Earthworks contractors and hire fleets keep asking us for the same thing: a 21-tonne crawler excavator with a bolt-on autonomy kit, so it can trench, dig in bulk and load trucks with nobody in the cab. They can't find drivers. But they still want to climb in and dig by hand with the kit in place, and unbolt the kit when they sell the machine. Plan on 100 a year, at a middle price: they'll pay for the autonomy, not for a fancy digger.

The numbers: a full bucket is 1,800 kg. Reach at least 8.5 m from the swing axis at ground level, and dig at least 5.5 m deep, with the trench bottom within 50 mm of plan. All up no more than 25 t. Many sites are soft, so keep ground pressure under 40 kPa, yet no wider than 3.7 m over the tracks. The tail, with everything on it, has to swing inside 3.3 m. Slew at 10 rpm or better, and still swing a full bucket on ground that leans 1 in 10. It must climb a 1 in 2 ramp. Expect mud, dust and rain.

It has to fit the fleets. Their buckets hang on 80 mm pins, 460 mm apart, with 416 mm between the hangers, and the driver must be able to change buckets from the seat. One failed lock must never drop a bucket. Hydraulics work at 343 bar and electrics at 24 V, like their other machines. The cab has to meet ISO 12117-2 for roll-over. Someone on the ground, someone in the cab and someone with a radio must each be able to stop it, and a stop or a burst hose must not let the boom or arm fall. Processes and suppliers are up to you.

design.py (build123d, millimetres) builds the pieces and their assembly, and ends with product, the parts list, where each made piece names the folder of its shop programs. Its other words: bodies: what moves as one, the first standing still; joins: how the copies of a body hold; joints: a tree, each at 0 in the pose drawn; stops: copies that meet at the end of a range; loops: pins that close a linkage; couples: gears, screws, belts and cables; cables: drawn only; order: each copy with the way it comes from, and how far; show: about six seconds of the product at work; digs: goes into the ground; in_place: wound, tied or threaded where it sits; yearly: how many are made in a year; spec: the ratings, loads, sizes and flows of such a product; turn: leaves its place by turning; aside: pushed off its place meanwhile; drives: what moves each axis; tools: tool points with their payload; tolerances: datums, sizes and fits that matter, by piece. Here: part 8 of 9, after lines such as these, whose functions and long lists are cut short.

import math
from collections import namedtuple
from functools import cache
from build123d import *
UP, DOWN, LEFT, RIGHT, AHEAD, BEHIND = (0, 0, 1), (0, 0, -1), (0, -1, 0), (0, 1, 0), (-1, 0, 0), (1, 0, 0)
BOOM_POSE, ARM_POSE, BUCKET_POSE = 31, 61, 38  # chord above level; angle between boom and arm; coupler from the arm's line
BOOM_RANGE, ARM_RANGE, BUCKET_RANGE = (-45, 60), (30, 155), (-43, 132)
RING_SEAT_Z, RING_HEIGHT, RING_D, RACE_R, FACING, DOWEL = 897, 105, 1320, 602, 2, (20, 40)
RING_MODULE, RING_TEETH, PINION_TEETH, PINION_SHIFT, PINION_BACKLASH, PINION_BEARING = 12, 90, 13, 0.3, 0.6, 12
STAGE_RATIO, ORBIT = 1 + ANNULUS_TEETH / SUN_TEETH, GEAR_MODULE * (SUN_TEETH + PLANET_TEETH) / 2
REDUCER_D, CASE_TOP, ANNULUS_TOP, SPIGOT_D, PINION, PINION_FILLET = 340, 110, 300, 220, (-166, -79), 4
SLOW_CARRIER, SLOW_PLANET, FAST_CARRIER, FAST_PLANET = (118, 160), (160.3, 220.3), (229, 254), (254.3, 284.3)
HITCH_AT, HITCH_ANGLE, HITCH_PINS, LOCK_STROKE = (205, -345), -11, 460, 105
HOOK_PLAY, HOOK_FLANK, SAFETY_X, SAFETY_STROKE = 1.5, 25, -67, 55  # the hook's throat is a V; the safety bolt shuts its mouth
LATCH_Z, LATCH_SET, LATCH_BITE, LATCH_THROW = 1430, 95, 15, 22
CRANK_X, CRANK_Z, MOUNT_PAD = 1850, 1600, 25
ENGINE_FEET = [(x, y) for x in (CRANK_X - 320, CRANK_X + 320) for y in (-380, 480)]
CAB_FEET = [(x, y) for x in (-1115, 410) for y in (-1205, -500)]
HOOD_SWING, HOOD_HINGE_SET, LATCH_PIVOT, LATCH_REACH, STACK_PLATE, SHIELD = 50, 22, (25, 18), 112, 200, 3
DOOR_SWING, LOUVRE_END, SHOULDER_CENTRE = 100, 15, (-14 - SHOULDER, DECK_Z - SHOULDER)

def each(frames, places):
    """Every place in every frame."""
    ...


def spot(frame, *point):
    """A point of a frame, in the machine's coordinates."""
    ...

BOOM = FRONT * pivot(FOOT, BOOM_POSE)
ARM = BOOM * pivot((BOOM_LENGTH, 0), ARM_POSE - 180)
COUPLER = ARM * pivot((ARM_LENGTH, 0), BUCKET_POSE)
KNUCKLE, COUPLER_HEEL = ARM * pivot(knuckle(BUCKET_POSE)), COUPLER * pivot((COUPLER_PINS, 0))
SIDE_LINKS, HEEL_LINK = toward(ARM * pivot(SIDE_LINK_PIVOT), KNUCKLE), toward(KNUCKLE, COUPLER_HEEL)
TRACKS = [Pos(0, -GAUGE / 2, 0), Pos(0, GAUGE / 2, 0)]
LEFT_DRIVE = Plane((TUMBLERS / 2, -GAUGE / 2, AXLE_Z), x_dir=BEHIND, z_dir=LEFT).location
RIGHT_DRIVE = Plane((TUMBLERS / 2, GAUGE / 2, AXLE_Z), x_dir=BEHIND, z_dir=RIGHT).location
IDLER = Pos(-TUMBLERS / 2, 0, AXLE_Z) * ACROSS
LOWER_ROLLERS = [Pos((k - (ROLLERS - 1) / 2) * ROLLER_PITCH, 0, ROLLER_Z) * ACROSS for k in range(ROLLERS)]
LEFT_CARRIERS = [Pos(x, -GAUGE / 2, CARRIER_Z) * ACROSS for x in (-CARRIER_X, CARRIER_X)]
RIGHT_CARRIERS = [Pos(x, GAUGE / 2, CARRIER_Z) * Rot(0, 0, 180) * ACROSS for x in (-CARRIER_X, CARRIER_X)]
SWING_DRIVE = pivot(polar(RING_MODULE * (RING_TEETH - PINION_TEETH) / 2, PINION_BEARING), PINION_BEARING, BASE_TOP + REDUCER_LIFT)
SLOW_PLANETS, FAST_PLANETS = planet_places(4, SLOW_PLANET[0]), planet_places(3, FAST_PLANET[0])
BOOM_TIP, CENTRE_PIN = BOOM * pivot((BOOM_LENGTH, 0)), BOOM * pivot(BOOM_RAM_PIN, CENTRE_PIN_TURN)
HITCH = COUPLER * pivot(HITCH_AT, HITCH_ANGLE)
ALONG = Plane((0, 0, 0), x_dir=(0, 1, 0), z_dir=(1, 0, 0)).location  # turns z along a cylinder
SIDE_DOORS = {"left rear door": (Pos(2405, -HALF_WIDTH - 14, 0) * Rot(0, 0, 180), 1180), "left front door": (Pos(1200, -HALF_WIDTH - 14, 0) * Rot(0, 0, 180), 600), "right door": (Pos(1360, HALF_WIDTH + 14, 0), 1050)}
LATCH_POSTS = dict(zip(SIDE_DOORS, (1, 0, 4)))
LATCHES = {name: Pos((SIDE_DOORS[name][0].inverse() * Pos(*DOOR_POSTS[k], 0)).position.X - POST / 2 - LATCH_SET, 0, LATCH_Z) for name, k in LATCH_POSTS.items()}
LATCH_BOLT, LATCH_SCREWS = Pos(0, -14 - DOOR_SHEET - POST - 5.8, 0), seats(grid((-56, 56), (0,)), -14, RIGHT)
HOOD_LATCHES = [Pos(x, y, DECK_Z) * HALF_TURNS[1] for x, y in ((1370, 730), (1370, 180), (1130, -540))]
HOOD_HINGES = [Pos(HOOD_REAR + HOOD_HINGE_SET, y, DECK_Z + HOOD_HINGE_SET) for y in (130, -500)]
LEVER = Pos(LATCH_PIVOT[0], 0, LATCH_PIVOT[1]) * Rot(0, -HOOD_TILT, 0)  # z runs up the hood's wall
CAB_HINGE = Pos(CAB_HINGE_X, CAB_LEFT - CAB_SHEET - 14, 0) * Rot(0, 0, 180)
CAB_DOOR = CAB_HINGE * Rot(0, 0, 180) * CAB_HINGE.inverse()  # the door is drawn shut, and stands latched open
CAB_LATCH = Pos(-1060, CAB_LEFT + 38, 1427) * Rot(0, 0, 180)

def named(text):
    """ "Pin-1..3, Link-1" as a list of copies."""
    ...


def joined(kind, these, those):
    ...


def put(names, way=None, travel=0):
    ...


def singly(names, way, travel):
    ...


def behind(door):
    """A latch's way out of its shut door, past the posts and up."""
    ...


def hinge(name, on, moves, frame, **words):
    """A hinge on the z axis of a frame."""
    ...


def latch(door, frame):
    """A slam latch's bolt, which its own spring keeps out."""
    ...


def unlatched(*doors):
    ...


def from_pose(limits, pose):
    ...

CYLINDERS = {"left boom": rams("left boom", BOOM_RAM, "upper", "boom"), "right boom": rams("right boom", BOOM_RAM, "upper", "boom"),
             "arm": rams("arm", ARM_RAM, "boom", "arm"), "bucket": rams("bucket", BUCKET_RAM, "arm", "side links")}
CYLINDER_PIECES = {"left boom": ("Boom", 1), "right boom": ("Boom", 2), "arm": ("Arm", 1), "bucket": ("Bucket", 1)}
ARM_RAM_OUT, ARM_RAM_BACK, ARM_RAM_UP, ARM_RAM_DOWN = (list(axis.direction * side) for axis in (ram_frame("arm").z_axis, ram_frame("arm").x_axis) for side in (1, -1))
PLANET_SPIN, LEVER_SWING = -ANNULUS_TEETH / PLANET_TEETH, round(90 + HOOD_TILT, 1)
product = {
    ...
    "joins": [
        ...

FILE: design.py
        *joined("clamp", "Pipe clamp-2", "Boom pipe-3..4"),
        *joined("clamp", "Pipe clamp-3", "Boom pipe-1..2"),
        *joined("clamp", "Pipe clamp-4", "Boom pipe-3..4"),
        *joined("clamp", "Pipe clamp-5", "Boom pipe-1..2"),
        *joined("clamp", "Pipe clamp-6", "Boom pipe-3..4"),
        *joined("clamp", "Pipe clamp-7", "Boom pipe-1..2"),
        *joined("clamp", "Pipe clamp-8", "Boom pipe-3..4"),
        *joined("clamp", "Pipe clamp-9", "Boom pipe-1..2"),
        *joined("clamp", "Pipe clamp-10", "Boom pipe-3..4"),
        *joined("clamp", "Pipe clamp-11..12", "Feed pipe-1..2"),
        *joined("weld", "Arm side-1..2", "Arm inner plate-1"),
        *joined("weld", "Arm baffle-1", "Arm side-1..2"),
        *joined("weld", "Arm inner web-1..2", "Arm inner plate-1, Arm baffle-1"),
        *joined("weld", "Arm pivot boss-1", "Arm side-1..2, Arm inner web-1..2"),
        *joined("weld", "Nose boss-1..2", "Arm side-1..2"),
        *joined("weld", "Arm outer plate-1", "Arm side-1..2, Arm inner web-1..2"),
        *joined("weld", "Arm nose wrap-1", "Arm inner plate-1, Arm side-1..2, Arm outer plate-1"),
        *joined("weld", "Arm heel plate-1", "Arm inner plate-1, Arm side-1..2, Arm inner web-1..2, Arm outer plate-1"),
        *joined("weld", "Arm heel lug-1..2", "Arm heel plate-1"),
        *joined("weld", "Arm cylinder lug-1..2", "Arm outer plate-1"),
        *joined("weld", "Lug boss-7", "Arm heel lug-2"),
        *joined("weld", "Lug boss-8", "Arm heel lug-1"),
        *joined("weld", "Lug boss-9", "Arm cylinder lug-2"),
        *joined("weld", "Lug boss-10", "Arm cylinder lug-1"),
        *joined("weld", "Pipe pad-13..16", "Arm side-1"),
        *joined("weld", "Sensor pad-3", "Arm side-2"),
        *joined("press", "Pivot bush-1..2, Pivot seal-1..2", "Arm pivot boss-1"),
        *joined("press", "Bush-1..2", "Nose boss-1"),
        *joined("press", "Bush-3..4", "Nose boss-2"),
        *joined("press", "Pin seal-1..2", "Nose boss-1"),
        *joined("press", "Pin seal-3..4", "Nose boss-2"),
        *joined("clamp", "Pipe clamp-13..14", "Arm pipe-1..2"),
        *joined("weld", "Boom cylinder cap-1, Boom cylinder head-1", "Boom barrel-1"),
        *joined("weld", "Cylinder eye-1", "Boom cylinder cap-1"),
        *joined("press", "Eye bush-1, Pin seal-9..10", "Cylinder eye-1"),
        *joined("weld", "Boom rod eye-1", "Boom rod-1"),
        *joined("press", "Boom eye bush-1, Boom eye seal-1..2", "Boom rod eye-1"),
        *joined("weld", "Boom cylinder cap-2, Boom cylinder head-2", "Boom barrel-2"),
        *joined("weld", "Cylinder eye-2", "Boom cylinder cap-2"),
        *joined("press", "Eye bush-2, Pin seal-11..12", "Cylinder eye-2"),
        *joined("weld", "Boom rod eye-2", "Boom rod-2"),
        *joined("press", "Boom eye bush-2, Boom eye seal-3..4", "Boom rod eye-2"),
        *joined("weld", "Arm cylinder cap-1, Arm cylinder head-1", "Arm barrel-1"),
        *joined("weld", "Cylinder eye-3", "Arm cylinder cap-1"),
        *joined("press", "Eye bush-3, Pin seal-13..14", "Cylinder eye-3"),
        *joined("weld", "Cylinder eye-4", "Arm rod-1"),
        *joined("press", "Eye bush-4, Pin seal-15..16", "Cylinder eye-4"),
        *joined("weld", "Coupler bridge-1, Wedge bed-1", "Coupler cheek-1"),
        *joined("weld", "Coupler cheek-2", "Coupler bridge-1, Wedge bed-1"),
        *joined("weld", "Wedge guide-1", "Coupler cheek-1"),
        *joined("weld", "Wedge guide-2, Coupler boss-1", "Coupler cheek-2"),
        *joined("weld", "Coupler boss-2", "Coupler cheek-1"),
        *joined("weld", "Coupler boss-3", "Coupler cheek-2"),
        *joined("weld", "Coupler boss-4", "Coupler cheek-1"),
        *joined("weld", "Bucket beam-1", "Bucket shell-1"),
        *joined("weld", "Bucket rib-1..2", "Bucket shell-1, Bucket beam-1"),
        *joined("weld", "Bucket side-1..2", "Bucket shell-1, Bucket beam-1"),
        *joined("weld", "Cutting edge-1", "Bucket shell-1, Bucket side-1..2"),
        *joined("weld", "Bucket wear strip-1..4", "Bucket shell-1"),
        *joined("weld", "Bucket gusset-1..2", "Bucket beam-1"),
        *joined("weld", "Bucket hanger-1..2", "Bucket shell-1"),
        *joined("weld", "Bucket pin-1..2", "Bucket hanger-1..2"),
        *joined("weld", "H-link bar-1..2", "Nose boss-3"),
        *joined("weld", "H-link web-1", "H-link bar-1..2"),
        *joined("weld", "H-link boss-1", "H-link bar-2"),
        *joined("weld", "H-link boss-2", "H-link bar-1"),
        *joined("press", "Bush-5", "H-link boss-1"),
        *joined("press", "Bush-6", "H-link boss-2"),
        *joined("press", "Bush-7..8", "Nose boss-3"),
        *joined("press", "Pin seal-5", "H-link boss-1"),
        *joined("press", "Pin seal-6", "H-link boss-2"),
        *joined("press", "Pin seal-7..8", "Nose boss-3"),
        *joined("weld", "Bucket cylinder cap-1, Bucket cylinder head-1", "Bucket barrel-1"),
        *joined("weld", "Cylinder eye-5", "Bucket cylinder cap-1"),
        *joined("press", "Eye bush-5, Pin seal-17..18", "Cylinder eye-5"),
        *joined("weld", "Cylinder eye-6", "Bucket rod-1"),
        *joined("press", "Eye bush-6, Pin seal-19..20", "Cylinder eye-6"),
        *joined("weld", "Link boss-1..2", "Side link-1"),
        *joined("weld", "Link boss-3..4, Sensor pad-4", "Side link-2"),
        *joined("weld", "Tank nut-1..2, Fuel tank shell-1", "Fuel tank bottom-1"),
        *joined("weld", "Tank end-1..2", "Fuel tank bottom-1, Fuel tank shell-1"),
        *joined("weld", "Tank coupling-1..3, Tank coupling-9..10, Fuel filler-1, Tank tread-1, Rail socket-2..4", "Fuel tank shell-1"),
        *joined("weld", "Socket plate-1", "Fuel tank shell-1, Rail socket-2"),
        *joined("weld", "Socket plate-2", "Fuel tank shell-1, Rail socket-3"),
        *joined("weld", "Socket plate-3", "Fuel tank shell-1, Rail socket-4"),
        *joined("weld", "Tank nut-3..4, Oil tank shell-1", "Oil tank bottom-1"),
        *joined("weld", "Suction pipe-1", "Oil tank end-1"),
        *joined("weld", "Suction elbow-1", "Suction pipe-1"),
        *joined("weld", "Return pipe-1", "Oil tank end-1"),
        *joined("weld", "Return elbow-1", "Return pipe-1"),
        *joined("weld", "Oil tank end-1, Tank end-3", "Oil tank bottom-1, Oil tank shell-1"),
        *joined("weld", "Tank coupling-4..8, Tank flange-1..2, Rail socket-5..6", "Oil tank shell-1"),
        *joined("weld", "Socket plate-4", "Oil tank shell-1, Rail socket-5"),
        *joined("weld", "Socket plate-5", "Oil tank shell-1, Rail socket-6"),
        *joined("weld", "Step side-1..2, Step tread-2..3", "Step cover-1"),
        *joined("weld", "Cab hoop-1..2", "Cab floor-1"),
        *joined("weld", "Cab pillar-1", "Cab floor-1, Cab hoop-1"),
        *joined("weld", "Cab cross beam-1..7", "Cab hoop-1..2"),
        *joined("weld", "Cab cross beam-1..2, Mount doubler-1..4", "Cab floor-1"),
        *joined("weld", "Mount doubler-1..2", "Cab cross beam-1"),
        *joined("weld", "Mount doubler-3..4", "Cab cross beam-2"),
        *joined("weld", "Cab front-1", "Cab floor-1, Cab hoop-1..2"),
        *joined("weld", "Cab back-1", "Cab floor-1, Cab hoop-1..2, Cab front-1"),
        *joined("weld", "Cab right wall-1", "Cab floor-1, Cab hoop-2"),
        *joined("weld", "Cab left wall-1", "Cab floor-1, Cab hoop-1, Cab pillar-1"),
        *joined("weld", "Rack foot-1", "Cab hoop-1"),
        *joined("weld", "Rack foot-2, Guard pad-1..2", "Cab hoop-2"),
        *joined("weld", "Rack foot-3", "Cab hoop-1"),
        *joined("weld", "Rack foot-4", "Cab hoop-2"),
        *joined("weld", "Cab hinge leaf-1..2", "Cab pillar-1"),
        *joined("weld", "Cab door striker-1", "Cab hoop-1"),
        *joined("glue", "Windscreen-1, Lower screen-1", "Cab front-1"),
        *joined("glue", "Rear window-1", "Cab back-1"),
        *joined("glue", "Right window-1", "Cab right wall-1"),
        *joined("glue", "Quarter window-1", "Cab left wall-1"),
        *joined("glue", "Roof hatch-1, Roof cap-1", "Cab back-1"),
        *joined("weld", "Cab door rim-1", "Cab door skin-1"),
        *joined("weld", "Cab door rail-1", "Cab door skin-1, Cab door rim-1"),
        *joined("weld", "Cab hinge knuckle-1..2, Cab door lock-1, Door stud-1", "Cab door skin-1"),
        *joined("glue", "Door window-1, Door lower window-1", "Cab door skin-1"),
        *joined("weld", "Door hinge knuckle-1..2", "Left rear door-1"),
        *joined("weld", "Door hinge knuckle-3..4", "Left front door-1"),
        *joined("weld", "Door hinge knuckle-5..6", "Right door-1"),
        *joined("weld", "Long tread-1, Short tread-1..2, Rail socket-7..8", "Deck-1"),
        *joined("weld", "Socket plate-6", "Deck-1, Rail socket-7"),
        *joined("weld", "Socket plate-7", "Deck-1, Rail socket-8"),
        *joined("weld", "Hood cleat-1..2, Latch keeper-1", "Exhaust hood-1"),
        *joined("weld", "Hood hinge knuckle-1..2, Latch keeper-2..3", "Engine hood-1"),
        *joined("weld", "Hood hinge leaf-1..2, Hood latch-1..3", "Deck-1"),
        *joined("weld", "Hood cleat-3..4", "Cooler hood-1"),
        *joined("weld", "Fuel rail bar-1", "Fuel rail-1"),
        *joined("weld", "Oil rail bar-1", "Oil rail-1"),
        *joined("weld", "Deck rail bar-1", "Deck rail-1"),
        *joined("weld", "Mast post-1", "Mast foot-1"),
        *joined("weld", "Mast arm-1", "Mast post-1"),
        *joined("weld", "Pole clamp-1", "Mast arm-1"),
        *joined("weld", "Mast post-2", "Mast foot-2"),
        *joined("weld", "Mast arm-2", "Mast post-2"),
        *joined("weld", "Pole clamp-2", "Mast arm-2"),
    ],
    "order": [
        {"group": "track frame", "steps": [
            put("Centre bottom plate-1"),
            put("Centre bottom plate-2", UP, 50),
            put("Lower drum half-1", UP, 300),
            put("Lower drum half-2", UP, 300),
            put("Drum rib-1..2", UP, 300),
            put("Centre cross web-1..2", UP, 300),
            put("Leg outer web-1..4", UP, 300),
            put("Leg inner web-1..4", UP, 300),
            put("Centre top plate-1", UP, 50),
            put("Ring drum half-1", UP, 150),
            put("Ring drum half-2", UP, 150),
            *singly("Lower ring seat-1..4", UP, 100),
            put("Beam side-1", LEFT, 50),
            put("Beam side-2", RIGHT, 50),
            put("Roller pad-1..4", UP, 100),
            put("Beam roof-1", LEFT, 150),
            put("Beam roof-2", RIGHT, 150),
            put("Beam bulkhead-1..6, Spring bulkhead-1..2", DOWN, 350),
            put("Motor rib-1..4", BEHIND, 500),
            put("Beam side-3", LEFT, 50),
            put("Beam side-4", RIGHT, 50),
            put("Roller rail-1..4", DOWN, 50),
            put("Leg top plate-1..4", UP, 350),
            put("Motor plate-1..2", BEHIND, 650),
            put("Idler guide-1..8", AHEAD, 600),
            put("Hose duct-1..2", BEHIND, 200),
            put("Motor guard-1..2", BEHIND, 100),
            put("Cover lug-1..4", RIGHT, 50),
            put("Cover lug-5..8", LEFT, 50),
            put("Dowel-1..4", UP, 50),
        ]},
        put("@track frame"),
        put("Idler-1, Idler yoke-1", AHEAD, 1400),
        put("Idler-2, Idler yoke-2", AHEAD, 1400),
        put("Bolt M16x70-121..124", BEHIND, 80),
        put("Lower roller-1, Lower roller shaft-1", DOWN, 150),
        put("Lower roller-2, Lower roller shaft-2", DOWN, 150),
        put("Lower roller-3, Lower roller shaft-3", DOWN, 150),
        put("Lower roller-4, Lower roller shaft-4", DOWN, 150),
        put("Lower roller-5, Lower roller shaft-5", DOWN, 150),
        put("Lower roller-6, Lower roller shaft-6", DOWN, 150),
        put("Lower roller-7, Lower roller shaft-7", DOWN, 150),
        put("Lower roller-8, Lower roller shaft-8", DOWN, 150),
        put("Lower roller-9, Lower roller shaft-9", DOWN, 150),
        put("Lower roller-10, Lower roller shaft-10", DOWN, 150),
        put("Lower roller-11, Lower roller shaft-11", DOWN, 150),
        put("Lower roller-12, Lower roller shaft-12", DOWN, 150),
        put("Lower roller-13, Lower roller shaft-13", DOWN, 150),
        put("Lower roller-14, Lower roller shaft-14", DOWN, 150),
        put("Lower roller-15, Lower roller shaft-15", DOWN, 150),
        put("Lower roller-16, Lower roller shaft-16", DOWN, 150),
        put("Bolt M16x55-1..64", DOWN, 65),
        put("Upper roller-1, Upper roller stand-1", UP, 300),
        put("Upper roller-2, Upper roller stand-2", UP, 300),
        put("Upper roller-3, Upper roller stand-3", UP, 300),
        put("Upper roller-4, Upper roller stand-4", UP, 300),
        put("Bolt M16x45-1..4", RIGHT, 55),
        put("Bolt M16x45-5..8", LEFT, 55),
        put("Travel hub-1, Travel motor-1", LEFT, 500),
        put("Travel hub-2, Travel motor-2", RIGHT, 500),
        *[{"put": named(names), "path": [(0, 330 * side, 0), (900, 0, 0)]} for names, side in (("Bolt M16x70-1..30", 1), ("Bolt M16x70-31..60", -1))],
        put("Motor cover-1", RIGHT, 50),
        put("Motor cover-2", LEFT, 50),
        put("Bolt M12x25-8..11", RIGHT, 35),
        put("Bolt M12x25-12..15", LEFT, 35),
        put("Sprocket-1", LEFT, 300),
        put("Sprocket-2", RIGHT, 300),
        put("Bolt M16x70-61..90", LEFT, 80),
        put("Bolt M16x70-91..120", RIGHT, 80),
        {"put": named("Track chain-1, Track shoe-1..49"), "in_place": "wound"},
        {"put": named("Track chain-2, Track shoe-50..98"), "in_place": "wound"},
        put("Slewing ring inner race-1, Slewing ring outer race-1", UP, 150),
        put("Bolt M20x140-1..36", UP, 150),
        put("Swivel body-1, Swivel spindle-1", DOWN, 800),
        put("Bolt M12x35-1..4", DOWN, 45),
        put("Belly cover-1", DOWN, 50),
        put("Bolt M12x25-16..21", DOWN, 35),
        {"group": "upper frame", "steps": [
            put("Base plate-1"),
            *singly("Upper ring seat-1..4", DOWN, 50),
            put("Reducer seat-1", UP, 50),
            put("Toe beam-1", DOWN, 150),
            put("Main web-1..2", UP, 900),
            put("Web tie plate-1", UP, 900),
            put("Cylinder lug-1..2", UP, 250),
            put("Foot boss-1", RIGHT, 100),
            put("Foot boss-2", LEFT, 150),
            put("Lug boss-1", RIGHT, 85),
            put("Lug boss-2", LEFT, 85),
            put("Lug boss-3", RIGHT, 85),
            put("Lug boss-4", LEFT, 85),
            put("Tail plate-1", UP, 700),
            put("Web flange-1..2", UP, 800),
            put("Left outrigger-1..4", UP, 850),
            put("Right outrigger-1..4", UP, 850),
            put("Left skirt-1", LEFT, 100),
            put("Right skirt-1", RIGHT, 100),
            put("Cab rail-1", UP, 200),
            put("Cab front rail-1", UP, 200),
            put("Step rail-1", UP, 200),
            put("Step front rail-1", UP, 200),
            put("Left floor-1", LEFT, 1200),
            put("Right floor-1", RIGHT, 1000),
            put("Valve shelf-1", UP, 50),
            put("Mount pad-1..8", UP, 50),
            put("Deck post-1..7", UP, 900),
            put("Door post-1..5", UP, 700),
            put("Rail socket-1", UP, 150),
            put("Battery tray-1", UP, 50),
            put("Cab bulkhead-1", UP, 900),
            put("Door hinge leaf-1..4", LEFT, 100),
            put("Door hinge leaf-5..6", RIGHT, 100),
            put("Step tread-1", UP, 50),
            put("Sensor pad-1", UP, 50),
            put("Dowel-5..8", DOWN, 50),
            put("Dowel-9", UP, 50),
        ]},
        put("@upper frame", UP, 1150),
        *singly("Bolt M20x120-1..36", DOWN, 130),

        {"group": "swivel stop", "steps": [
            put("Swivel stop-1"),
            put("Stop bush-1..2", UP, 30),
            put("Stop sleeve-1..2", UP, 30),
        ]},
        put("@swivel stop", UP, 50),
        put("Bolt M12x35-10..11", UP, 45),
        put("Bolt M12x40-15..16", UP, 55),
        # Bearing and seal are pressed into the bare case; the shaft follows, against a sleeve that backs the inner ring through the case's top.
        {"group": "swing output", "steps": [
            put("Reducer case-1"),
            put("Lower bearing inner ring-1, Lower bearing outer ring-1", DOWN, 100),
            put("Pinion seal-1", DOWN, 50),
            put("Pinion shaft-1", DOWN, 250),
            put("Screw plug-1", (0.97815, 0.20791, 0), 25),
            put("Upper bearing inner ring-1, Upper bearing outer ring-1", UP, 150),
            put("Slow carrier-1", UP, 100),
            put("Shaft retainer-1", UP, 50),
            put("Socket screw M12x30-1", UP, 40),
            put("Slow planet-1..4", UP, 100),
            put("Slow needle cage-1..4", UP, 100),
            put("Slow needle cage-5..8", UP, 50),
            put("Slow planet pin-1..4", UP, 150),
        ]},
        put("@swing output", UP, 450),
        put("Ring gear-1", UP, 250),
        {"group": "fast stage", "steps": [
            put("Slow sun-1"),
            put("Fast carrier-1", UP, 50),
            put("Sun retainer-1", UP, 50),
            put("Socket screw M8x16-1", UP, 26),
            put("Fast planet-1..3", UP, 50),
            put("Needle cage-1..3", UP, 50),
            put("Fast planet pin-1..3", UP, 100),
        ]},
        put("@fast stage", UP, 150),
        {"group": "swing motor", "steps": [
            put("Swing motor-1, Swing motor shaft-1"),
            put("Fast sun-1", DOWN, 50),
        ]},
        put("@swing motor", UP, 450),
        put("Reducer stud-1..12", UP, 400),
        put("Lock nut M16-1..12", UP, 50),
        {"group": "boom", "steps": [
            put("Boom rear top plate-1"),
            put("Boom front top plate-1", (-0.24192, 0, 0.9703), 850),
            put("Boom rear side-1..2", (-0.51504, 0, -0.85717), 1450),
            put("Boom front side-1..2", (-0.51504, 0, -0.85717), 1000),
            put("Boom fork-1..2", (-0.51504, 0, -0.85717), 500),
            put("Fork boss-1", RIGHT, 100),
            put("Fork boss-2", LEFT, 100),
            put("Boom rear baffle-1", (-0.51504, 0, -0.85717), 600),
            put("Boom middle baffle-1", (-0.51504, 0, -0.85717), 600),
            put("Boom front baffle-1", (-0.51504, 0, -0.85717), 550),
            put("Boom end plate-1", (-0.51504, 0, -0.85717), 300),
            put("Boom centre tube-1", (-0.51504, 0, -0.85717), 450),
            put("Boom foot boss-1", RIGHT, 550),
            put("Boom centre boss-1", RIGHT, 100),
            put("Boom centre boss-2", LEFT, 100),
            put("Boom rear bottom plate-1", (-0.51504, 0, -0.85717), 750),
            put("Boom front bottom plate-1", (-0.51504, 0, -0.85717), 550),
            put("Boom foot wrap-1", (0.5223, 0, -0.85276), 600),
            put("Boom cylinder lug-1..2", (0.51504, 0, 0.85717), 300),
            put("Lug boss-5", RIGHT, 100),
            put("Lug boss-6", LEFT, 150),
            put("Pipe pad-1..4", (0.89314, 0, 0.44979), 50),
            put("Pipe pad-5..10", (0.16791, 0, 0.9858), 50),
            put("Pipe pad-11..12", (0.89314, 0, 0.44979), 50),
            put("Lamp guard-1", LEFT, 200),
            put("Sensor pad-2", RIGHT, 50),
            put("Foot bush-1", RIGHT, 150),
            put("Foot bush-2", LEFT, 150),
            put("Foot seal-1", RIGHT, 50),
            put("Foot seal-2", LEFT, 50),
            put("Boom pipe-1..4", (0.51504, 0, 0.85717), 1000),
            put("Feed pipe-1..2", (0.51504, 0, 0.85717), 800),
            put("Pipe clamp-1..4", (0.89314, 0, 0.44979), 50),
            put("Pipe clamp-5..10", (0.16791, 0, 0.9858), 50),
            put("Pipe clamp-11..12", (0.89314, 0, 0.44979), 50),
            put("Bolt M10x50-1..4", (0.89314, 0, 0.44979), 60),
            put("Bolt M10x50-5..10", (0.16791, 0, 0.9858), 60),
            put("Bolt M10x50-11..12", (0.89314, 0, 0.44979), 60),
            put("Work lamp-1", AHEAD, 100),
            put("Bolt M10x16-45", LEFT, 30),
        ]},
        put("@boom", UP, 700),
        put("Foot pin-1", RIGHT, 700),
        put("Grease nipple-1", LEFT, 25),
        put("Grease nipple-2", RIGHT, 25),
        put("Bolt M16x190-1", (0.85717, 0, -0.51504), 200),
        put("Lock nut M16-13", (-0.85717, 0, 0.51504), 50),
        {"group": "arm", "steps": [
            put("Arm inner plate-1"),
            put("Arm side-1..2", (-0.99939, 0, 0.0349), 850),
            put("Arm baffle-1", (-0.99939, 0, 0.0349), 650),
            put("Arm inner web-1..2", (-0.99939, 0, 0.0349), 850),
            put("Arm pivot boss-1", RIGHT, 400),
            put("Nose boss-1..2", RIGHT, 350),
            put("Arm outer plate-1", (-0.99939, 0, 0.0349), 550),
            put("Arm nose wrap-1", (0.04491, 0, -0.99899), 300),
            put("Arm heel plate-1", RIGHT, 400),
            put("Arm heel lug-1..2", (0.0349, 0, 0.99939), 500),
            put("Arm cylinder lug-1..2", (-0.99939, 0, 0.0349), 300),
            put("Lug boss-7", RIGHT, 100),
            put("Lug boss-8", LEFT, 150),
            put("Lug boss-9", RIGHT, 100),
            put("Lug boss-10", LEFT, 100),
            put("Pipe pad-13..16", LEFT, 50),
            put("Sensor pad-3", RIGHT, 50),
            put("Pivot bush-1", RIGHT, 150),
            put("Pivot bush-2", LEFT, 150),
            put("Pivot seal-1", RIGHT, 50),
            put("Pivot seal-2", LEFT, 50),
            put("Bush-1", RIGHT, 150),
            put("Bush-2", LEFT, 150),
            put("Bush-3", RIGHT, 150),
            put("Bush-4", LEFT, 150),
            put("Pin seal-1", RIGHT, 50),
            put("Pin seal-2", LEFT, 50),
            put("Pin seal-3", RIGHT, 50),
            put("Pin seal-4", LEFT, 50),
            put("Arm pipe-1..2", LEFT, 50),
            put("Pipe clamp-13..14", LEFT, 50),
            put("Bolt M10x50-13..14", LEFT, 60),
        ]},
        put("@arm", AHEAD, 900),
        put("Arm pivot pin-1", LEFT, 500),
        put("Grease nipple-3", RIGHT, 25),
        put("Pin flag-1", LEFT, 50),
        put("Bolt M12x35-5..7", LEFT, 45),
        {"group": "left boom cylinder", "steps": [
            put("Boom barrel-1"),
            put("Boom cylinder cap-1", (0.35213, 0, -0.93595), 150),
            put("Boom cylinder head-1", (-0.35213, 0, 0.93595), 150),
            put("Cylinder eye-1", (0.35213, 0, -0.93595), 250),
            put("Eye bush-1", RIGHT, 120),
            put("Pin seal-9", RIGHT, 50),
            put("Pin seal-10", LEFT, 50),
            put("Grease nipple-4", (0.35213, 0, -0.93595), 25),
            put("Port elbow-1", (0.93595, 0, 0.35213), 40),
            put("Holding valve-1", (0.93595, 0, 0.35213), 40),
            {"group": "left boom rod", "steps": [
                put("Boom rod-1"),
                put("Boom rod eye-1", (-0.35213, 0, 0.93595), 250),
                put("Boom eye bush-1", RIGHT, 120),
                put("Boom eye seal-1", RIGHT, 50),
                put("Boom eye seal-2", LEFT, 50),
                put("Grease nipple-5", (-0.35213, 0, 0.93595), 25),
                {"group": "left boom gland", "steps": [
                    put("Boom gland-1"),
                    {"put": named("Boom guide ring-1"), "in_place": "opened"},
                    {"put": named("Boom rod seal-1"), "in_place": "opened"},
                    {"put": named("Boom wiper-1"), "in_place": "opened"},
                    {"put": named("Boom back-up ring-1"), "in_place": "opened"},
                    {"put": named("Boom gland O-ring-1"), "in_place": "opened"},
                ]},
                put("@left boom gland", (0.35213, 0, -0.93595), 1300),
                {"group": "left boom piston", "steps": [
                    put("Boom piston-1"),
                    {"put": named("Boom piston O-ring-1"), "in_place": "opened"},
                ]},
                put("@left boom piston", (0.35213, 0, -0.93595), 250),
                put("Socket screw M16x190-1..4", (0.35213, 0, -0.93595), 200),
                {"put": named("Boom piston seal-1"), "in_place": "opened"},
                {"put": named("Boom wear ring-1..2"), "in_place": "opened"},
            ]},
            put("@left boom rod", (-0.35213, 0, 0.93595), 900),
            *singly("Socket screw M16x55-1..8", (-0.35213, 0, 0.93595), 65),
        ]},
        {"put": ["@left boom cylinder"], "path": [(-200, 0, 0), (0, 0, 130), (0, -2500, 0)]},
        {"group": "right boom cylinder", "steps": [
            put("Boom barrel-2"),
            put("Boom cylinder cap-2", (0.35213, 0, -0.93595), 150),
            put("Boom cylinder head-2", (-0.35213, 0, 0.93595), 150),
            put("Cylinder eye-2", (0.35213, 0, -0.93595), 250),
            put("Eye bush-2", RIGHT, 120),
            put("Pin seal-11", RIGHT, 50),
            put("Pin seal-12", LEFT, 50),
            put("Grease nipple-6", (0.35213, 0, -0.93595), 25),
            put("Port elbow-2", (0.93595, 0, 0.35213), 40),
            put("Holding valve-2", (0.93595, 0, 0.35213), 40),
            {"group": "right boom rod", "steps": [
                put("Boom rod-2"),
                put("Boom rod eye-2", (-0.35213, 0, 0.93595), 250),
                put("Boom eye bush-2", RIGHT, 120),
                put("Boom eye seal-3", RIGHT, 50),
                put("Boom eye seal-4", LEFT, 50),
                put("Grease nipple-7", (-0.35213, 0, 0.93595), 25),
                {"group": "right boom gland", "steps": [
                    put("Boom gland-2"),
                    {"put": named("Boom guide ring-2"), "in_place": "opened"},
                    {"put": named("Boom rod seal-2"), "in_place": "opened"},
                    {"put": named("Boom wiper-2"), "in_place": "opened"},
                    {"put": named("Boom back-up ring-2"), "in_place": "opened"},
                    {"put": named("Boom gland O-ring-2"), "in_place": "opened"},
                ]},
                put("@right boom gland", (0.35213, 0, -0.93595), 1300),
                {"group": "right boom piston", "steps": [
                    put("Boom piston-2"),
                    {"put": named("Boom piston O-ring-2"), "in_place": "opened"},
                ]},
                put("@right boom piston", (0.35213, 0, -0.93595), 250),
                put("Socket screw M16x190-5..8", (0.35213, 0, -0.93595), 200),
                {"put": named("Boom piston seal-2"), "in_place": "opened"},
                {"put": named("Boom wear ring-3..4"), "in_place": "opened"},
            ]},
            put("@right boom rod", (-0.35213, 0, 0.93595), 900),
            *singly("Socket screw M16x55-9..16", (-0.35213, 0, 0.93595), 65),
        ]},
        {"put": ["@right boom cylinder"], "path": [(-200, 0, 0), (0, 0, 130), (0, 400, 0), (0, 0, 5000)]},
        put("Short pin-1", RIGHT, 260),
        put("Short pin-2", LEFT, 260),
        put("Bolt M16x150-1..2", BEHIND, 160),
        put("Lock nut M16-14..15", AHEAD, 50),
        put("Boom cylinder pin-1", RIGHT, 900),
        put("Pin collar-1", RIGHT, 100),
        put("Pin collar-2", LEFT, 100),
        put("Bolt M16x150-3..4", list(-CENTRE_PIN.x_axis.direction), 160),
        put("Lock nut M16-16..17", list(CENTRE_PIN.x_axis.direction), 50),
        put("Bolt M16x160-1", list(-CENTRE_PIN.x_axis.direction), 170),
        put("Lock nut M16-18", list(CENTRE_PIN.x_axis.direction), 50),
        {"group": "arm cylinder", "steps": [
            put("Arm barrel-1"),
            put("Arm cylinder cap-1", ARM_RAM_BACK, 100),
            put("Arm cylinder head-1", ARM_RAM_OUT, 150),
            put("Cylinder eye-3", ARM_RAM_BACK, 250),
            put("Eye bush-3", RIGHT, 120),
            put("Pin seal-13", RIGHT, 50),
            put("Pin seal-14", LEFT, 50),
            put("Grease nipple-8", ARM_RAM_BACK, 25),
            put("Holding valve-4", ARM_RAM_UP, 40),
            put("Holding valve-3", LEFT, 40),
            put("Band clamp-1", ARM_RAM_UP, 120),
            put("Band clamp-2", ARM_RAM_DOWN, 120),
            put("Bolt M10x25-17..18", ARM_RAM_UP, 35),
            put("Lock nut M10-9..10", ARM_RAM_DOWN, 30),
            {"group": "arm rod", "steps": [
                put("Arm rod-1"),
                put("Cylinder eye-4", ARM_RAM_OUT, 250),
                put("Eye bush-4", RIGHT, 120),
                put("Pin seal-15", RIGHT, 50),
                put("Pin seal-16", LEFT, 50),
                put("Grease nipple-9", ARM_RAM_OUT, 25),
                {"group": "arm gland", "steps": [
                    put("Arm gland-1"),
                    {"put": named("Arm guide ring-1"), "in_place": "opened"},
                    {"put": named("Arm rod seal-1"), "in_place": "opened"},
                    {"put": named("Arm wiper-1"), "in_place": "opened"},
                    {"put": named("Arm back-up ring-1"), "in_place": "opened"},
                    {"put": named("Arm gland O-ring-1"), "in_place": "opened"},
                ]},
                put("@arm gland", ARM_RAM_BACK, 1300),
                {"group": "arm piston", "steps": [
                    put("Arm piston-1"),
                    {"put": named("Arm piston O-ring-1"), "in_place": "opened"},
                ]},
                put("@arm piston", ARM_RAM_BACK, 200),
                put("Socket screw M16x130-1..4", ARM_RAM_BACK, 170),
                {"put": named("Arm piston seal-1"), "in_place": "opened"},
                {"put": named("Arm wear ring-1..2"), "in_place": "opened"},
            ]},
            put("@arm rod", ARM_RAM_OUT, 900),
            *singly("Socket screw M16x55-17..24", ARM_RAM_OUT, 65),
        ]},
        put("@arm cylinder", ARM_RAM_UP, 400),
        put("Short pin-3", RIGHT, 300),
        put("Bolt M16x150-5", (0.85717, 0, -0.51504), 160),
        put("Lock nut M16-19", (-0.85717, 0, 0.51504), 50),
        {"group": "coupler and bucket", "steps": [
            put("Coupler cheek-1"),
            put("Coupler bridge-1", (-0.87462, 0, 0.48481), 450),
            put("Wedge bed-1", (0.87462, 0, -0.48481), 50),
            put("Coupler cheek-2", RIGHT, 100),
            put("Wedge guide-1..2", (-0.48481, 0, -0.87462), 450),
            put("Coupler boss-1", RIGHT, 100),
            put("Coupler boss-2", LEFT, 100),
            put("Coupler boss-3", RIGHT, 100),
            put("Coupler boss-4", LEFT, 100),
            put("Coupler wedge-1", (-0.48481, 0, -0.87462), 350),
            put("Lock cylinder-1, Lock cylinder rod-1", (-0.48481, 0, -0.87462), 450),
            put("Bolt M12x120-1..2", (-0.87462, 0, 0.48481), 130),
            put("Bolt M12x40-1..4", (-0.87462, 0, 0.48481), 50),
            put("Safety lock-1, Safety lock bolt-1", (-0.87462, 0, 0.48481), 150),
            put("Bolt M12x35-8..9", (-0.87462, 0, 0.48481), 45),
            {"group": "bucket", "steps": [
                put("Bucket shell-1"),
                put("Bucket rib-1..2", (0.87462, 0, -0.48481), 200),
                put("Bucket beam-1", (0.87462, 0, -0.48481), 200),
                put("Bucket side-1", LEFT, 50),
                put("Bucket side-2", RIGHT, 50),
                put("Cutting edge-1", (0.71031, 0, 0.70389), 250),
                put("Bucket wear strip-1..4", (0.03427, 0, -0.99941), 450),
                put("Bucket gusset-1..2", (0.96126, 0, 0.27564), 250),
                put("Bucket hanger-1..2", (-0.87462, 0, 0.48481), 200),
                put("Bucket pin-1..2", RIGHT, 550),
            ]},
            {"put": ["@bucket"], "turn": {"at": spot(HITCH, 0, 0, 0), "axis": RIGHT, "angle": -22}, "from": list(-HITCH.x_axis.direction), "travel": 800,
             "aside": {**dict.fromkeys(named("Coupler wedge-1, Lock cylinder rod-1, Bolt M12x120-1..2"), list(HITCH.x_axis.direction * -LOCK_STROKE)), "Safety lock bolt-1": list(HITCH.y_axis.direction * SAFETY_STROKE)}},
        ]},
        put("@coupler and bucket", (0.69842, 0, -0.71568), 300),
        {"group": "H-link", "steps": [
            put("Nose boss-3"),
            put("H-link bar-1..2", (-0.37081, 0, 0.92871), 550),
            put("H-link web-1", (-0.92871, 0, -0.37081), 100),
            put("H-link boss-1..2", (-0.37081, 0, 0.92871), 200),
            put("Bush-5", RIGHT, 150),
            put("Bush-6", LEFT, 150),
            put("Bush-7", RIGHT, 150),
            put("Bush-8", LEFT, 150),
            put("Pin seal-5", RIGHT, 50),
            put("Pin seal-6", LEFT, 50),
            put("Pin seal-7", RIGHT, 50),
            put("Pin seal-8", LEFT, 50),
        ]},
        put("@H-link", AHEAD, 600),
        {"group": "bucket cylinder", "steps": [
            put("Bucket barrel-1"),
            put("Bucket cylinder cap-1", (-0.02088, 0, 0.99978), 100),
            put("Bucket cylinder head-1", (0.02088, 0, -0.99978), 150),
            put("Cylinder eye-5", (-0.02088, 0, 0.99978), 250),
            put("Eye bush-5", RIGHT, 120),
            put("Pin seal-17", RIGHT, 50),
            put("Pin seal-18", LEFT, 50),
            put("Grease nipple-10", (-0.02088, 0, 0.99978), 25),
            put("Port elbow-3..4", (-0.99978, 0, -0.02088), 40),
            {"group": "bucket rod", "steps": [
                put("Bucket rod-1"),
                put("Cylinder eye-6", (0.02088, 0, -0.99978), 250),
                put("Eye bush-6", RIGHT, 120),
                put("Pin seal-19", RIGHT, 50),
                put("Pin seal-20", LEFT, 50),
                put("Grease nipple-11", (0.02088, 0, -0.99978), 25),
                {"group": "bucket gland", "steps": [
                    put("Bucket gland-1"),
                    {"put": named("Bucket guide ring-1"), "in_place": "opened"},
                    {"put": named("Bucket rod seal-1"), "in_place": "opened"},
                    {"put": named("Bucket wiper-1"), "in_place": "opened"},
                    {"put": named("Bucket back-up ring-1"), "in_place": "opened"},
                    {"put": named("Bucket gland O-ring-1"), "in_place": "opened"},
                ]},
                put("@bucket gland", (-0.02088, 0, 0.99978), 1300),
                {"group": "bucket piston", "steps": [
                    put("Bucket piston-1"),
                    {"put": named("Bucket piston O-ring-1"), "in_place": "opened"},
                ]},
                put("@bucket piston", (-0.02088, 0, 0.99978), 200),
                put("Socket screw M16x130-5..8", (-0.02088, 0, 0.99978), 140),
                {"put": named("Bucket piston seal-1"), "in_place": "opened"},
                {"put": named("Bucket wear ring-1..2"), "in_place": "opened"},
            ]},
            put("@bucket rod", (0.02088, 0, -0.99978), 900),
            *singly("Socket screw M16x55-25..32", (0.02088, 0, -0.99978), 65),
        ]},
        put("@bucket cylinder", (-0.99978, 0, -0.02088), 500),
        {"group": "left side link", "steps": [
            put("Side link-1"),
            put("Link boss-1..2", LEFT, 150),
        ]},
        put("@left side link", LEFT, 100),
        {"group": "right side link", "steps": [
            put("Side link-2"),
            put("Link boss-3..4", RIGHT, 100),
            put("Sensor pad-4", RIGHT, 50),
        ]},
        put("@right side link", RIGHT, 100),
        put("Link pin-1..2", RIGHT, 550),
        put("Link pin-3..4", RIGHT, 550),
        put("Grease nipple-12", LEFT, 25),
        put("Grease nipple-13", RIGHT, 25),
        put("Grease nipple-14", LEFT, 25),
        put("Grease nipple-15", RIGHT, 25),
        put("Grease nipple-16", LEFT, 25),
        put("Grease nipple-17", RIGHT, 25),
        put("Grease nipple-18", LEFT, 25),
        put("Grease nipple-19", RIGHT, 25),
        *singly("Bolt M16x150-6..9", (0.90272, 0, 0.43022), 160),
        put("Lock nut M16-20..23", (-0.90272, 0, -0.43022), 50),
        put("Bolt M16x150-10..11", (0.64279, 0, 0.76604), 160),
        put("Lock nut M16-24..25", (-0.64279, 0, -0.76604), 50),
        put("Short pin-4..5", RIGHT, 300),
        put("Bolt M16x150-12..13", (0.0349, 0, 0.99939), 160),
        put("Lock nut M16-26..27", (-0.0349, 0, -0.99939), 50),
        put("Engine mount-1..4", UP, 100),
        put("Engine mount sleeve-1..4", UP, 130),
        {"group": "power unit", "steps": [
            put("Engine-1"),
            put("Pump group-1", RIGHT, 100),
            *singly("Bolt M12x40-5..12", RIGHT, 50),
            put("Fan-1", LEFT, 100),
            put("Bolt M10x25-1..4", LEFT, 35),
        ]},
        put("@power unit", UP, 1000),
        put("Rebound rubber-1..4", UP, 40),
        *[{"put": [f"Mount washer-{k}"], "path": [(0, 0, 30), (100 if x > CRANK_X else -100, 0, 0), (0, 0, 1000)]} for k, (x, _) in enumerate(ENGINE_FEET, 1)],
        put("Bolt M20x140-37..40", UP, 150),
        {"put": named("Cooler pack-1"), "path": [[0, -120, 0], [0, 0, 1200]]},
        put("Bolt M10x16-1..4", UP, 26),
        put("Cooler baffle-1..2", UP, 900),
        put("Bolt M10x16-37..40", UP, 26),
        put("Bolt M10x16-41..42", AHEAD, 26),
        put("Bolt M10x16-43..44", BEHIND, 26),
        put("Exhaust filter-1", UP, 650),
        put("Bolt M12x40-13..14", UP, 50),
        put("Main valve-1", UP, 450),
        put("Bolt M16x45-9..12", UP, 55),
        put("Air cleaner-1", UP, 550),
        put("Bolt M10x16-5..6", UP, 26),
        put("Battery-1..2", UP, 300),
        put("Battery clamp-1", UP, 50),
        put("Bolt M10x240-1", UP, 250),
        {"group": "fuel tank", "steps": [
            put("Fuel tank bottom-1"),
            put("Tank nut-1..2", UP, 60),
            put("Fuel tank shell-1", UP, 850),
            put("Tank end-1", AHEAD, 50),
            put("Tank end-2", BEHIND, 50),
            put("Tank coupling-1..3, Tank coupling-9..10", LEFT, 50),
            put("Screw plug-2, Screw plug-6..7", LEFT, 25),
            put("Fuel filler-1", UP, 100),
            put("Tank tread-1", UP, 50),
            put("Rail socket-2..4", UP, 150),
            put("Socket plate-1..3", UP, 150),
        ]},
        put("@fuel tank", UP, 1000),
        {"group": "oil tank", "steps": [
            put("Oil tank bottom-1"),
            put("Tank nut-3..4", UP, 60),
            put("Oil tank shell-1", UP, 850),
            {"group": "oil tank end", "steps": [
                put("Oil tank end-1"),
                put("Suction pipe-1", BEHIND, 400),
                put("Suction elbow-1", AHEAD, 200),
                put("Return pipe-1", BEHIND, 150),
                put("Return elbow-1", AHEAD, 150),
            ]},
            put("@oil tank end", BEHIND, 550),
            put("Tank end-3", AHEAD, 50),
            put("Tank coupling-4..5, Tank coupling-7..8", LEFT, 50),
            put("Tank coupling-6", UP, 50),
            put("Screw plug-3", LEFT, 25),
            put("Tank breather-1", UP, 25),
            put("Tank flange-1..2", UP, 50),
            put("Rail socket-5..6", UP, 150),
            put("Socket plate-4..5", UP, 150),
            put("Cover gasket-1..2", UP, 50),
            {"group": "return filter", "steps": [
                put("Filter cover-1"),
                put("Return filter-1", DOWN, 40),
            ]},
            put("@return filter", UP, 600),
            {"group": "suction strainer", "steps": [
                put("Strainer cover-1"),
                put("Suction strainer-1", DOWN, 40),
            ]},
            put("@suction strainer", UP, 750),
            put("Bolt M10x30-1..12", UP, 40),
        ]},
        put("@oil tank", UP, 1000),
        put("Bolt M10x16-7..12", UP, 26),
        {"put": named("Bolt M16x45-13..16"), "path": [(0, 0, -225), (0, 1000, 0)]},
        {"group": "tool box", "steps": [
            put("Step cover-1"),
            put("Step side-1", LEFT, 50),
            put("Step side-2", RIGHT, 50),
            put("Step tread-2..3", UP, 50),
        ]},
        put("@tool box", UP, 600),
        put("Bolt M10x16-13..14", UP, 26),
        put("Pressure sensor-1..6", UP, 30),
        put("Pilot manifold-1..2", UP, 100),
        put("Screw plug-4..5", AHEAD, 20),
        put("Socket screw M10x90-1..4", UP, 100),
        put("Pilot cartridge-1..12", UP, 80),
        {"group": "valve controller", "steps": [
            put("Controller base-1"),
            put("Board spacer-1..6", UP, 50),
            put("Valve board-1", UP, 50),
            put("Socket screw M3x14-1..6", UP, 24),
            put("Lid gasket-1", UP, 50),
            put("Controller lid-1", UP, 100),
            put("Lid grommet-1..6", UP, 20),
            put("Socket screw M4x10-1..4", UP, 20),
        ]},
        put("@valve controller", UP, 100),
        put("Bolt M10x16-15..16", UP, 26),
        put("Fuse box-1", UP, 150),
        put("Bolt M10x16-17..18", UP, 26),
        put("Coupler valve-1, Pilot lock valve-1", UP, 200),
        put("Bolt M10x16-33..36", UP, 26),
        put("Inertial sensor-1", UP, 100),
        put("Bolt M6x16-1..2", UP, 26),
        put("Inertial sensor-2", RIGHT, 100),
        put("Bolt M6x16-3..4", RIGHT, 26),
        put("Inertial sensor-3", RIGHT, 100),
        put("Bolt M6x16-5..6", RIGHT, 26),
        put("Inertial sensor-4", RIGHT, 100),
        put("Bolt M6x16-7..8", RIGHT, 26),
        put("Cab mount-1..4", UP, 100),
        put("Cab mount sleeve-1..4", UP, 100),
        {"group": "cab", "steps": [
            put("Cab floor-1"),
            put("Cab hoop-1..2", UP, 1700),
            put("Cab pillar-1", LEFT, 100),
            put("Cab cross beam-1", AHEAD, 100),
            put("Cab cross beam-2..4", BEHIND, 100),
            put("Cab cross beam-5..7", UP, 100),
            put("Mount doubler-1..4", UP, 120),
            put("Cab front-1", AHEAD, 600),
            put("Cab back-1", UP, 1700),
            put("Cab right wall-1", RIGHT, 50),
            put("Cab left wall-1", LEFT, 50),
            put("Rack foot-1..4, Guard pad-1..2", UP, 50),
            put("Cab hinge leaf-1..2", LEFT, 50),
            {"put": ["Floor grommet-1"], "path": [(0, 0, 20), (0, 0, 100), (-2500, 0, 0)]},
            put("Cab door striker-1", LEFT, 50),
            {"put": named("Console-1"), "path": [[0, 0, 60], [-450, 0, 0], [0, -1300, 0]]},
            {"put": ["Bolt M10x16-19"], "path": [(0, 0, 26), (0, -100, 0), (0, 0, 2500)]},
            {"put": ["Bolt M10x16-20"], "path": [(0, 0, 26), (0, 0, 800), (0, -2500, 0)]},
            {"put": named("Seat-1"), "path": [[0, 0, 60], [-650, 0, 0], [0, -1300, 0]]},
            {"put": ["Bolt M10x16-21"], "path": [(0, 0, 26), (0, 0, 100), (0, -2500, 0)]},
            {"put": ["Bolt M10x16-22"], "path": [(0, 0, 26), (0, 0, 100), (0, -2500, 0)]},
            {"put": ["Bolt M10x16-23"], "path": [(0, 0, 26), (0, 0, 100), (-2500, 0, 0)]},
            {"put": ["Bolt M10x16-24"], "path": [(0, 0, 26), (0, 0, 100), (-2500, 0, 0)]},
            {"put": named("Console-2"), "path": [[0, 0, 60], [-450, 0, 0], [0, -1300, 0]]},
            {"put": named("Tablet-1"), "path": [[0, 0, 60], [0, -1300, 0]]},
            {"put": named("Travel pedals-1"), "path": [[0, 0, 60], [0, -1300, 0]]},
            {"put": ["Bolt M10x16-25"], "path": [(0, 0, 26), (-800, 0, 0), (0, 0, 2500)]},
            {"put": ["Bolt M10x16-26"], "path": [(0, 0, 26), (0, 0, 800), (0, -2500, 0)]},
            {"put": ["Bolt M10x16-27"], "path": [(0, 0, 26), (0, 0, 100), (0, -2500, 0)]},
            {"put": ["Bolt M10x16-28"], "path": [(0, 0, 26), (0, 0, 100), (-2500, 0, 0)]},
            {"put": ["Bolt M10x16-29"], "path": [(0, 0, 26), (0, 0, 100), (-2500, 0, 0)]},
            {"put": ["Bolt M10x16-30"], "path": [(0, 0, 26), (0, 0, 100), (0, -2500, 0)]},
            *[{"put": [name], "path": [(0, 30, 0), (-400, 0, 100), (0, -2500, 0)]} for name in named("Stop button-4, Bolt M6x12-13..14")],
            put("Door catch-1", LEFT, 50),
            {"put": ["Bolt M8x12-1"], "path": [(0, 22, 0), (0, 0, 800), (0, -2500, 0)]},
            put("Windscreen-1", AHEAD, 250),
            put("Lower screen-1", AHEAD, 50),
            put("Rear window-1", BEHIND, 50),
            put("Right window-1", RIGHT, 50),
            put("Quarter window-1", LEFT, 50),
            put("Roof hatch-1", UP, 50),
            put("Roof cap-1", UP, 100),
        ]},
        put("@cab", UP, 1800),
        *[{"put": [f"{piece}-{first + k}"], "path": [(0, 0, 120), (0, 0, 850), (-800 if x > 0 else 200, 0, 0), (0, -2500, 0)]}
          for piece, first in (("Rebound rubber", 5), ("Mount washer", 5), ("Bolt M20x110", 1)) for k, (x, y) in enumerate(CAB_FEET)],
        {"group": "cab door", "steps": [
            put("Cab door skin-1"),
            put("Cab door rim-1", LEFT, 100),
            put("Cab door rail-1", LEFT, 100),
            put("Cab hinge knuckle-1..2", RIGHT, 50),
            put("Cab door lock-1, Cab lock bolt-1", LEFT, 100),
            put("Door stud-1", RIGHT, 50),
            put("Door window-1", RIGHT, 50),
            put("Door lower window-1", RIGHT, 50),
        ]},
        {"put": ["@cab door"], "turn": {"at": spot(CAB_HINGE, 0, 0, 0), "axis": UP, "angle": -30}, "from": UP, "travel": 60},
        {"group": "counterweight", "steps": [
            put("Counterweight-1"),
            {"put": named("Counterweight concrete-1"), "in_place": "poured"},
        ]},
        put("@counterweight", BEHIND, 500),
        put("Bolt M24x70-1..4", AHEAD, 80),
        put("Bulkhead grommet-1..2", BEHIND, 20),
        {"group": "left rear door", "steps": [
            put("Left rear door-1"),
            put("Door hinge knuckle-1..2", LEFT, 50),
        ]},
        put("@left rear door", UP, 60),
        {"put": named("Door latch bolt-1, Door latch-1"), "path": behind("left rear door")},
        put("Bolt M6x12-1..2", LEFT, 22),
        {"group": "left front door", "steps": [
            put("Left front door-1"),
            put("Door hinge knuckle-3..4", LEFT, 50),
        ]},
        put("@left front door", UP, 60),
        {"put": named("Door latch bolt-2, Door latch-2"), "path": behind("left front door")},
        put("Bolt M6x12-3..4", LEFT, 22),
        {"group": "right door", "steps": [
            put("Right door-1"),
            put("Door hinge knuckle-5..6", RIGHT, 50),
        ]},
        put("@right door", UP, 60),
        {"put": named("Door latch bolt-3, Door latch-3"), "path": behind("right door")},
        put("Bolt M6x12-5..6", RIGHT, 22),
        {"group": "deck", "steps": [
            put("Deck-1"),
            put("Long tread-1", UP, 50),
            put("Short tread-1..2", UP, 50),
            put("Rail socket-7..8", UP, 150),
            put("Socket plate-6..7", UP, 150),
            put("Deck grommet-1", UP, 20),
        ]},
        put("@deck", UP, 600),
        put("Bolt M12x25-1..7", UP, 35),
        {"group": "exhaust hood", "steps": [
            put("Exhaust hood-1"),
            put("Latch keeper-1", AHEAD, 150),
            put("Hood cleat-1..2", BEHIND, 150),
            put("Heat shield-1", DOWN, 400),
            put("Stack plate-1", UP, 30),
            put("Bolt M6x12-15..25", UP, 35),
        ]},
        put("@exhaust hood", UP, 550),
        {"group": "engine hood", "steps": [
            put("Engine hood-1"),
            put("Latch keeper-2..3", AHEAD, 150),
        ]},
        put("@engine hood", UP, 450),
        *[put(f"Hood hinge leaf-{k}, Hood hinge knuckle-{k}", UP, 150) for k in (1, 2)],
        {"group": "cooler hood", "steps": [
            put("Cooler hood-1"),
            put("Hood cleat-4", AHEAD, 150),
            put("Hood cleat-3", BEHIND, 150),
        ]},
        put("@cooler hood", UP, 350),
        put("Bolt M8x12-2..5", UP, 22),
        *[put(f"Hood latch-{k + 1}, Hood latch lever-{k + 1}", list((frame * LEVER).x_axis.direction), 100) for k, frame in enumerate(HOOD_LATCHES)],
        put("Exhaust stack-1", UP, 100),
        put("Bolt M8x12-6", LEFT, 26),
        {"group": "fuel rail", "steps": [
            put("Fuel rail-1"),
            put("Fuel rail bar-1", LEFT, 50),
        ]},
        put("@fuel rail", UP, 200),
        {"group": "oil rail", "steps": [
            put("Oil rail-1"),
            put("Oil rail bar-1", LEFT, 50),
        ]},
        put("@oil rail", UP, 200),
        {"group": "deck rail", "steps": [
            put("Deck rail-1"),
            put("Deck rail bar-1", LEFT, 50),
        ]},
        put("@deck rail", UP, 200),
        put("Step rail tube-1", UP, 200),
        put("Bolt M10x65-1..8", LEFT, 75),
        put("Lock nut M10-1..8", RIGHT, 50),
        {"group": "roof rack", "steps": [
            put("Rack plate-1"),
            put("Rack grommet-1", UP, 20),
            put("Left lidar-1", DOWN, 40),
            put("Right lidar-1", DOWN, 40),
            put("Camera-1..2", DOWN, 40),
            put("Socket screw M5x14-1..8", UP, 24),
            put("Computer-1", UP, 150),
            put("Satellite receiver-1", UP, 100),
            put("Ethernet switch-1", UP, 100),
            put("DC converter-1", UP, 100),
            put("Socket screw M6x10-1..8", UP, 20),
            put("Rack cover-1", UP, 150),
            put("Cover grommet-1..3", (0.99619, 0, 0.08716), 20),
            put("Socket screw M5x10-1..4", UP, 20),
        ]},
        put("@roof rack", UP, 250),
        put("Bolt M10x25-5..8", UP, 35),
        put("Aerial-1", UP, 150),
        {"group": "left mast", "steps": [
            put("Mast foot-1"),
            put("Mast post-1", (0.01745, 0, 0.99985), 400),
            put("Mast arm-1", (0.01745, 0, 0.99985), 100),
            put("Pole clamp-1", (0.12185, -0.99255, -0.00213), 100),
            put("Antenna pole-1", (0.01745, 0, 0.99985), 500),
            put("Bolt M10x16-31", (0.12185, -0.99255, -0.00213), 26),
            put("Satellite antenna-1", (0.01745, 0, 0.99985), 40),
        ]},
        put("@left mast", (0.01745, 0, 0.99985), 600),
        {"group": "right mast", "steps": [
            put("Mast foot-2"),
            put("Mast post-2", (0.01745, 0, 0.99985), 400),
            put("Mast arm-2", (0.01745, 0, 0.99985), 100),
            put("Pole clamp-2", (0.12185, 0.99255, -0.00213), 100),
            put("Antenna pole-2", (0.01745, 0, 0.99985), 500),
            put("Bolt M10x16-32", (0.12185, 0.99255, -0.00213), 26),
            put("Satellite antenna-2", (0.01745, 0, 0.99985), 40),
        ]},
        put("@right mast", (0.01745, 0, 0.99985), 600),
        put("Radio dome-1", (0.01745, 0, 0.99985), 450),
        put("Rear lidar bracket-1", (0.01745, 0, 0.99985), 300),
        *singly("Bolt M10x25-9..16", (0.01745, 0, 0.99985), 35),
        put("Rear lidar-1", (0.01745, 0, 0.99985), 150),
        put("Socket screw M5x14-9..10", (-0.01745, 0, -0.99985), 24),
        put("Stop button-1..2", UP, 150),
        {"put": ["Stop button-3"], "path": [(0, 0, 30), (0, 500, 0)]},
        put("Bolt M6x12-7..12", UP, 22),
        {"put": ["Skirt grommet-1"], "path": [(0, 30, 0), (0, 0, -130), (0, -1000, 0)]},
        put("Stop button-5", LEFT, 150),
        put("Bolt M6x12-26..27", LEFT, 22),
    ],
    "joints": [
        hinge("left travel", "undercarriage", "sprocket 1", LEFT_DRIVE),
        hinge("right travel", "undercarriage", "sprocket 2", RIGHT_DRIVE * Rot(180, 0, 0)),
        *[hinge(f"{name} {k + 1}", "undercarriage", f"{name} {k + 1}", place)
          for name, places in (("idler", each(TRACKS, IDLER)), ("lower roller", each(TRACKS, LOWER_ROLLERS)), ("upper roller", LEFT_CARRIERS + RIGHT_CARRIERS)) for k, place in enumerate(places)],
        hinge("swing", "undercarriage", "upper", Pos(0, 0, RING_SEAT_Z + RING_HEIGHT / 2)),
        *[hinge(name, "upper", name, SWING_DRIVE * Pos(0, 0, z)) for name, z in (("swing pinion", 0), ("fast carrier", FAST_CARRIER[0]), ("swing rotor", ANNULUS_TOP))],
        *[hinge(f"slow planet {k + 1}", "swing pinion", f"slow planet {k + 1}", place) for k, place in enumerate(SLOW_PLANETS)],
        *[hinge(f"fast planet {k + 1}", "fast carrier", f"fast planet {k + 1}", place) for k, place in enumerate(FAST_PLANETS)],
        hinge("boom", "upper", "boom", BOOM, range=from_pose(BOOM_RANGE, BOOM_POSE)),
        hinge("arm", "boom", "arm", ARM, range=from_pose(ARM_RANGE, ARM_POSE)),
        hinge("bucket", "arm", "bucket", COUPLER, range=from_pose(BUCKET_RANGE, BUCKET_POSE)),
        hinge("side links", "arm", "side links", SIDE_LINKS),
        hinge("H-link", "side links", "H-link", HEEL_LINK),
        *[joint for joints, loop, travel in CYLINDERS.values() for joint in joints],
        {**hinge("coupler lock", "bucket", "coupler wedge", HITCH * Pos(340, 35, 0) * ALONG), "type": "slide", "range": [-LOCK_STROKE, 0]},
        {**hinge("safety bolt", "bucket", "safety bolt", HITCH * Pos(SAFETY_X, 105, 0) * Rot(-90, 0, 0)), "type": "slide", "range": [0, SAFETY_STROKE]},
        hinge("cab door", "upper", "cab door", CAB_HINGE * Pos(0, 0, 2000), range=[-180, 0], holds_by=["Door stud-1", "Door catch-1"], after=unlatched("cab door")),
        *[hinge(name, "upper", name, frame * Pos(0, 0, 1550), range=[0, DOOR_SWING], holds_by=[f"Door latch bolt-{k + 1}", f"Door post-{LATCH_POSTS[name] + 1}"],
                after={**unlatched(name, "cab door"), "cab door": -180} if name == "left front door" else unlatched(name))
          for k, (name, (frame, length)) in enumerate(SIDE_DOORS.items())],
        hinge("engine hood", "upper", "engine hood", HOOD_HINGES[0] * Rot(-90, 0, 0), range=[0, HOOD_SWING], holds_by=["Hood hinge knuckle-1", "Hood hinge leaf-1"], after={f"hood latch {k}": LEVER_SWING for k in (2, 3)}),
        *[hinge(f"hood latch {k + 1}", "upper", f"hood latch {k + 1}", frame * LEVER * Rot(-90, 0, 0), range=[0, LEVER_SWING], holds_by=[f"Hood latch lever-{k + 1}", f"Hood latch-{k + 1}"]) for k, frame in enumerate(HOOD_LATCHES)],
        latch("cab door", CAB_DOOR * CAB_LATCH),
        *[latch(name, frame * LATCHES[name] * LATCH_BOLT) for name, (frame, length) in SIDE_DOORS.items()],
    ],
    "loops": [{"between": ["H-link", "bucket"], "at": spot(COUPLER_HEEL, 0, 0, 0), "axis": RIGHT}, *[loop for joints, loop, travel in CYLINDERS.values()]],
    "stops": [
        *[{"joint": f"{name} rod", "at": at, "between": [f"{kind} piston-{k}", f"{kind} {end}-{k}"]}
          for name, (kind, k) in CYLINDER_PIECES.items() for at, end in zip(CYLINDERS[name][2], ("cylinder cap", "gland"))],
        {"joint": "coupler lock", "at": -LOCK_STROKE, "between": ["Lock cylinder rod-1", "Lock cylinder-1"]},
        {"joint": "coupler lock", "at": 0, "between": ["Coupler wedge-1", "Bucket pin-2"]},
        *[{"joint": "safety bolt", "at": at, "between": ["Safety lock bolt-1", "Safety lock-1"]} for at in (0, SAFETY_STROKE)],
        {"joint": "cab door", "at": 0, "between": ["Door stud-1", "Door catch-1"]},
        {"joint": "cab door", "at": -180, "between": ["Cab door skin-1", "Cab hoop-1"]},
        {"joint": "engine hood", "at": 0, "between": ["Engine hood-1", "Deck-1"]},
        {"joint": "engine hood", "at": HOOD_SWING, "between": ["Hood hinge knuckle-1", "Hood hinge leaf-1"]},
        *[{"joint": f"hood latch {k}", "at": at, "between": [f"Hood latch lever-{k}", f"{piece}-{k}"]} for k in (1, 2, 3) for at, piece in ((0, "Latch keeper"), (LEVER_SWING, "Hood latch"))],
        *[{"joint": name, "at": DOOR_SWING, "between": [f"Door hinge knuckle-{2 * k + 1}", f"Door hinge leaf-{2 * k + 1}"]} for k, name in enumerate(SIDE_DOORS)],
        *[{"joint": name, "at": 0, "between": [f"{name.capitalize()}-1", f"Door post-{k + 1}"]} for name, k in LATCH_POSTS.items()],
        *[{"joint": "cab door latch", "at": at, "between": ["Cab lock bolt-1", "Cab door lock-1"]} for at in (-LATCH_THROW, 0)],
        *[{"joint": f"{name} latch", "at": at, "between": [f"Door latch bolt-{k + 1}", f"Door latch-{k + 1}"]} for k, name in enumerate(SIDE_DOORS) for at in (-LATCH_THROW, 0)],
    ],
    "couples": [
        *[{"follows": f"idler {k}", "drive": f"{side} travel", "between": [f"Idler-{k}", f"Sprocket-{k}"], "belt": f"Track chain-{k}"} for k, side in ((1, "left"), (2, "right"))],
        {"follows": "swing pinion", "drive": "swing", "ratio": -RING_TEETH / PINION_TEETH, "between": ["Pinion shaft-1", "Slewing ring inner race-1"]},
        *[{"follows": f"slow planet {k}", "drive": "swing pinion", "ratio": PLANET_SPIN, "between": [f"Slow planet-{k}", "Ring gear-1"]} for k in (1, 2, 3, 4)],
        {"follows": "fast carrier", "drive": "swing pinion", "ratio": STAGE_RATIO, "between": ["Slow sun-1", "Slow planet-1"]},
        *[{"follows": f"fast planet {k}", "drive": "fast carrier", "ratio": PLANET_SPIN, "between": [f"Fast planet-{k}", "Ring gear-1"]} for k in (1, 2, 3)],
        {"follows": "swing rotor", "drive": "fast carrier", "ratio": STAGE_RATIO, "between": ["Fast sun-1", "Fast planet-1"]},
    ],
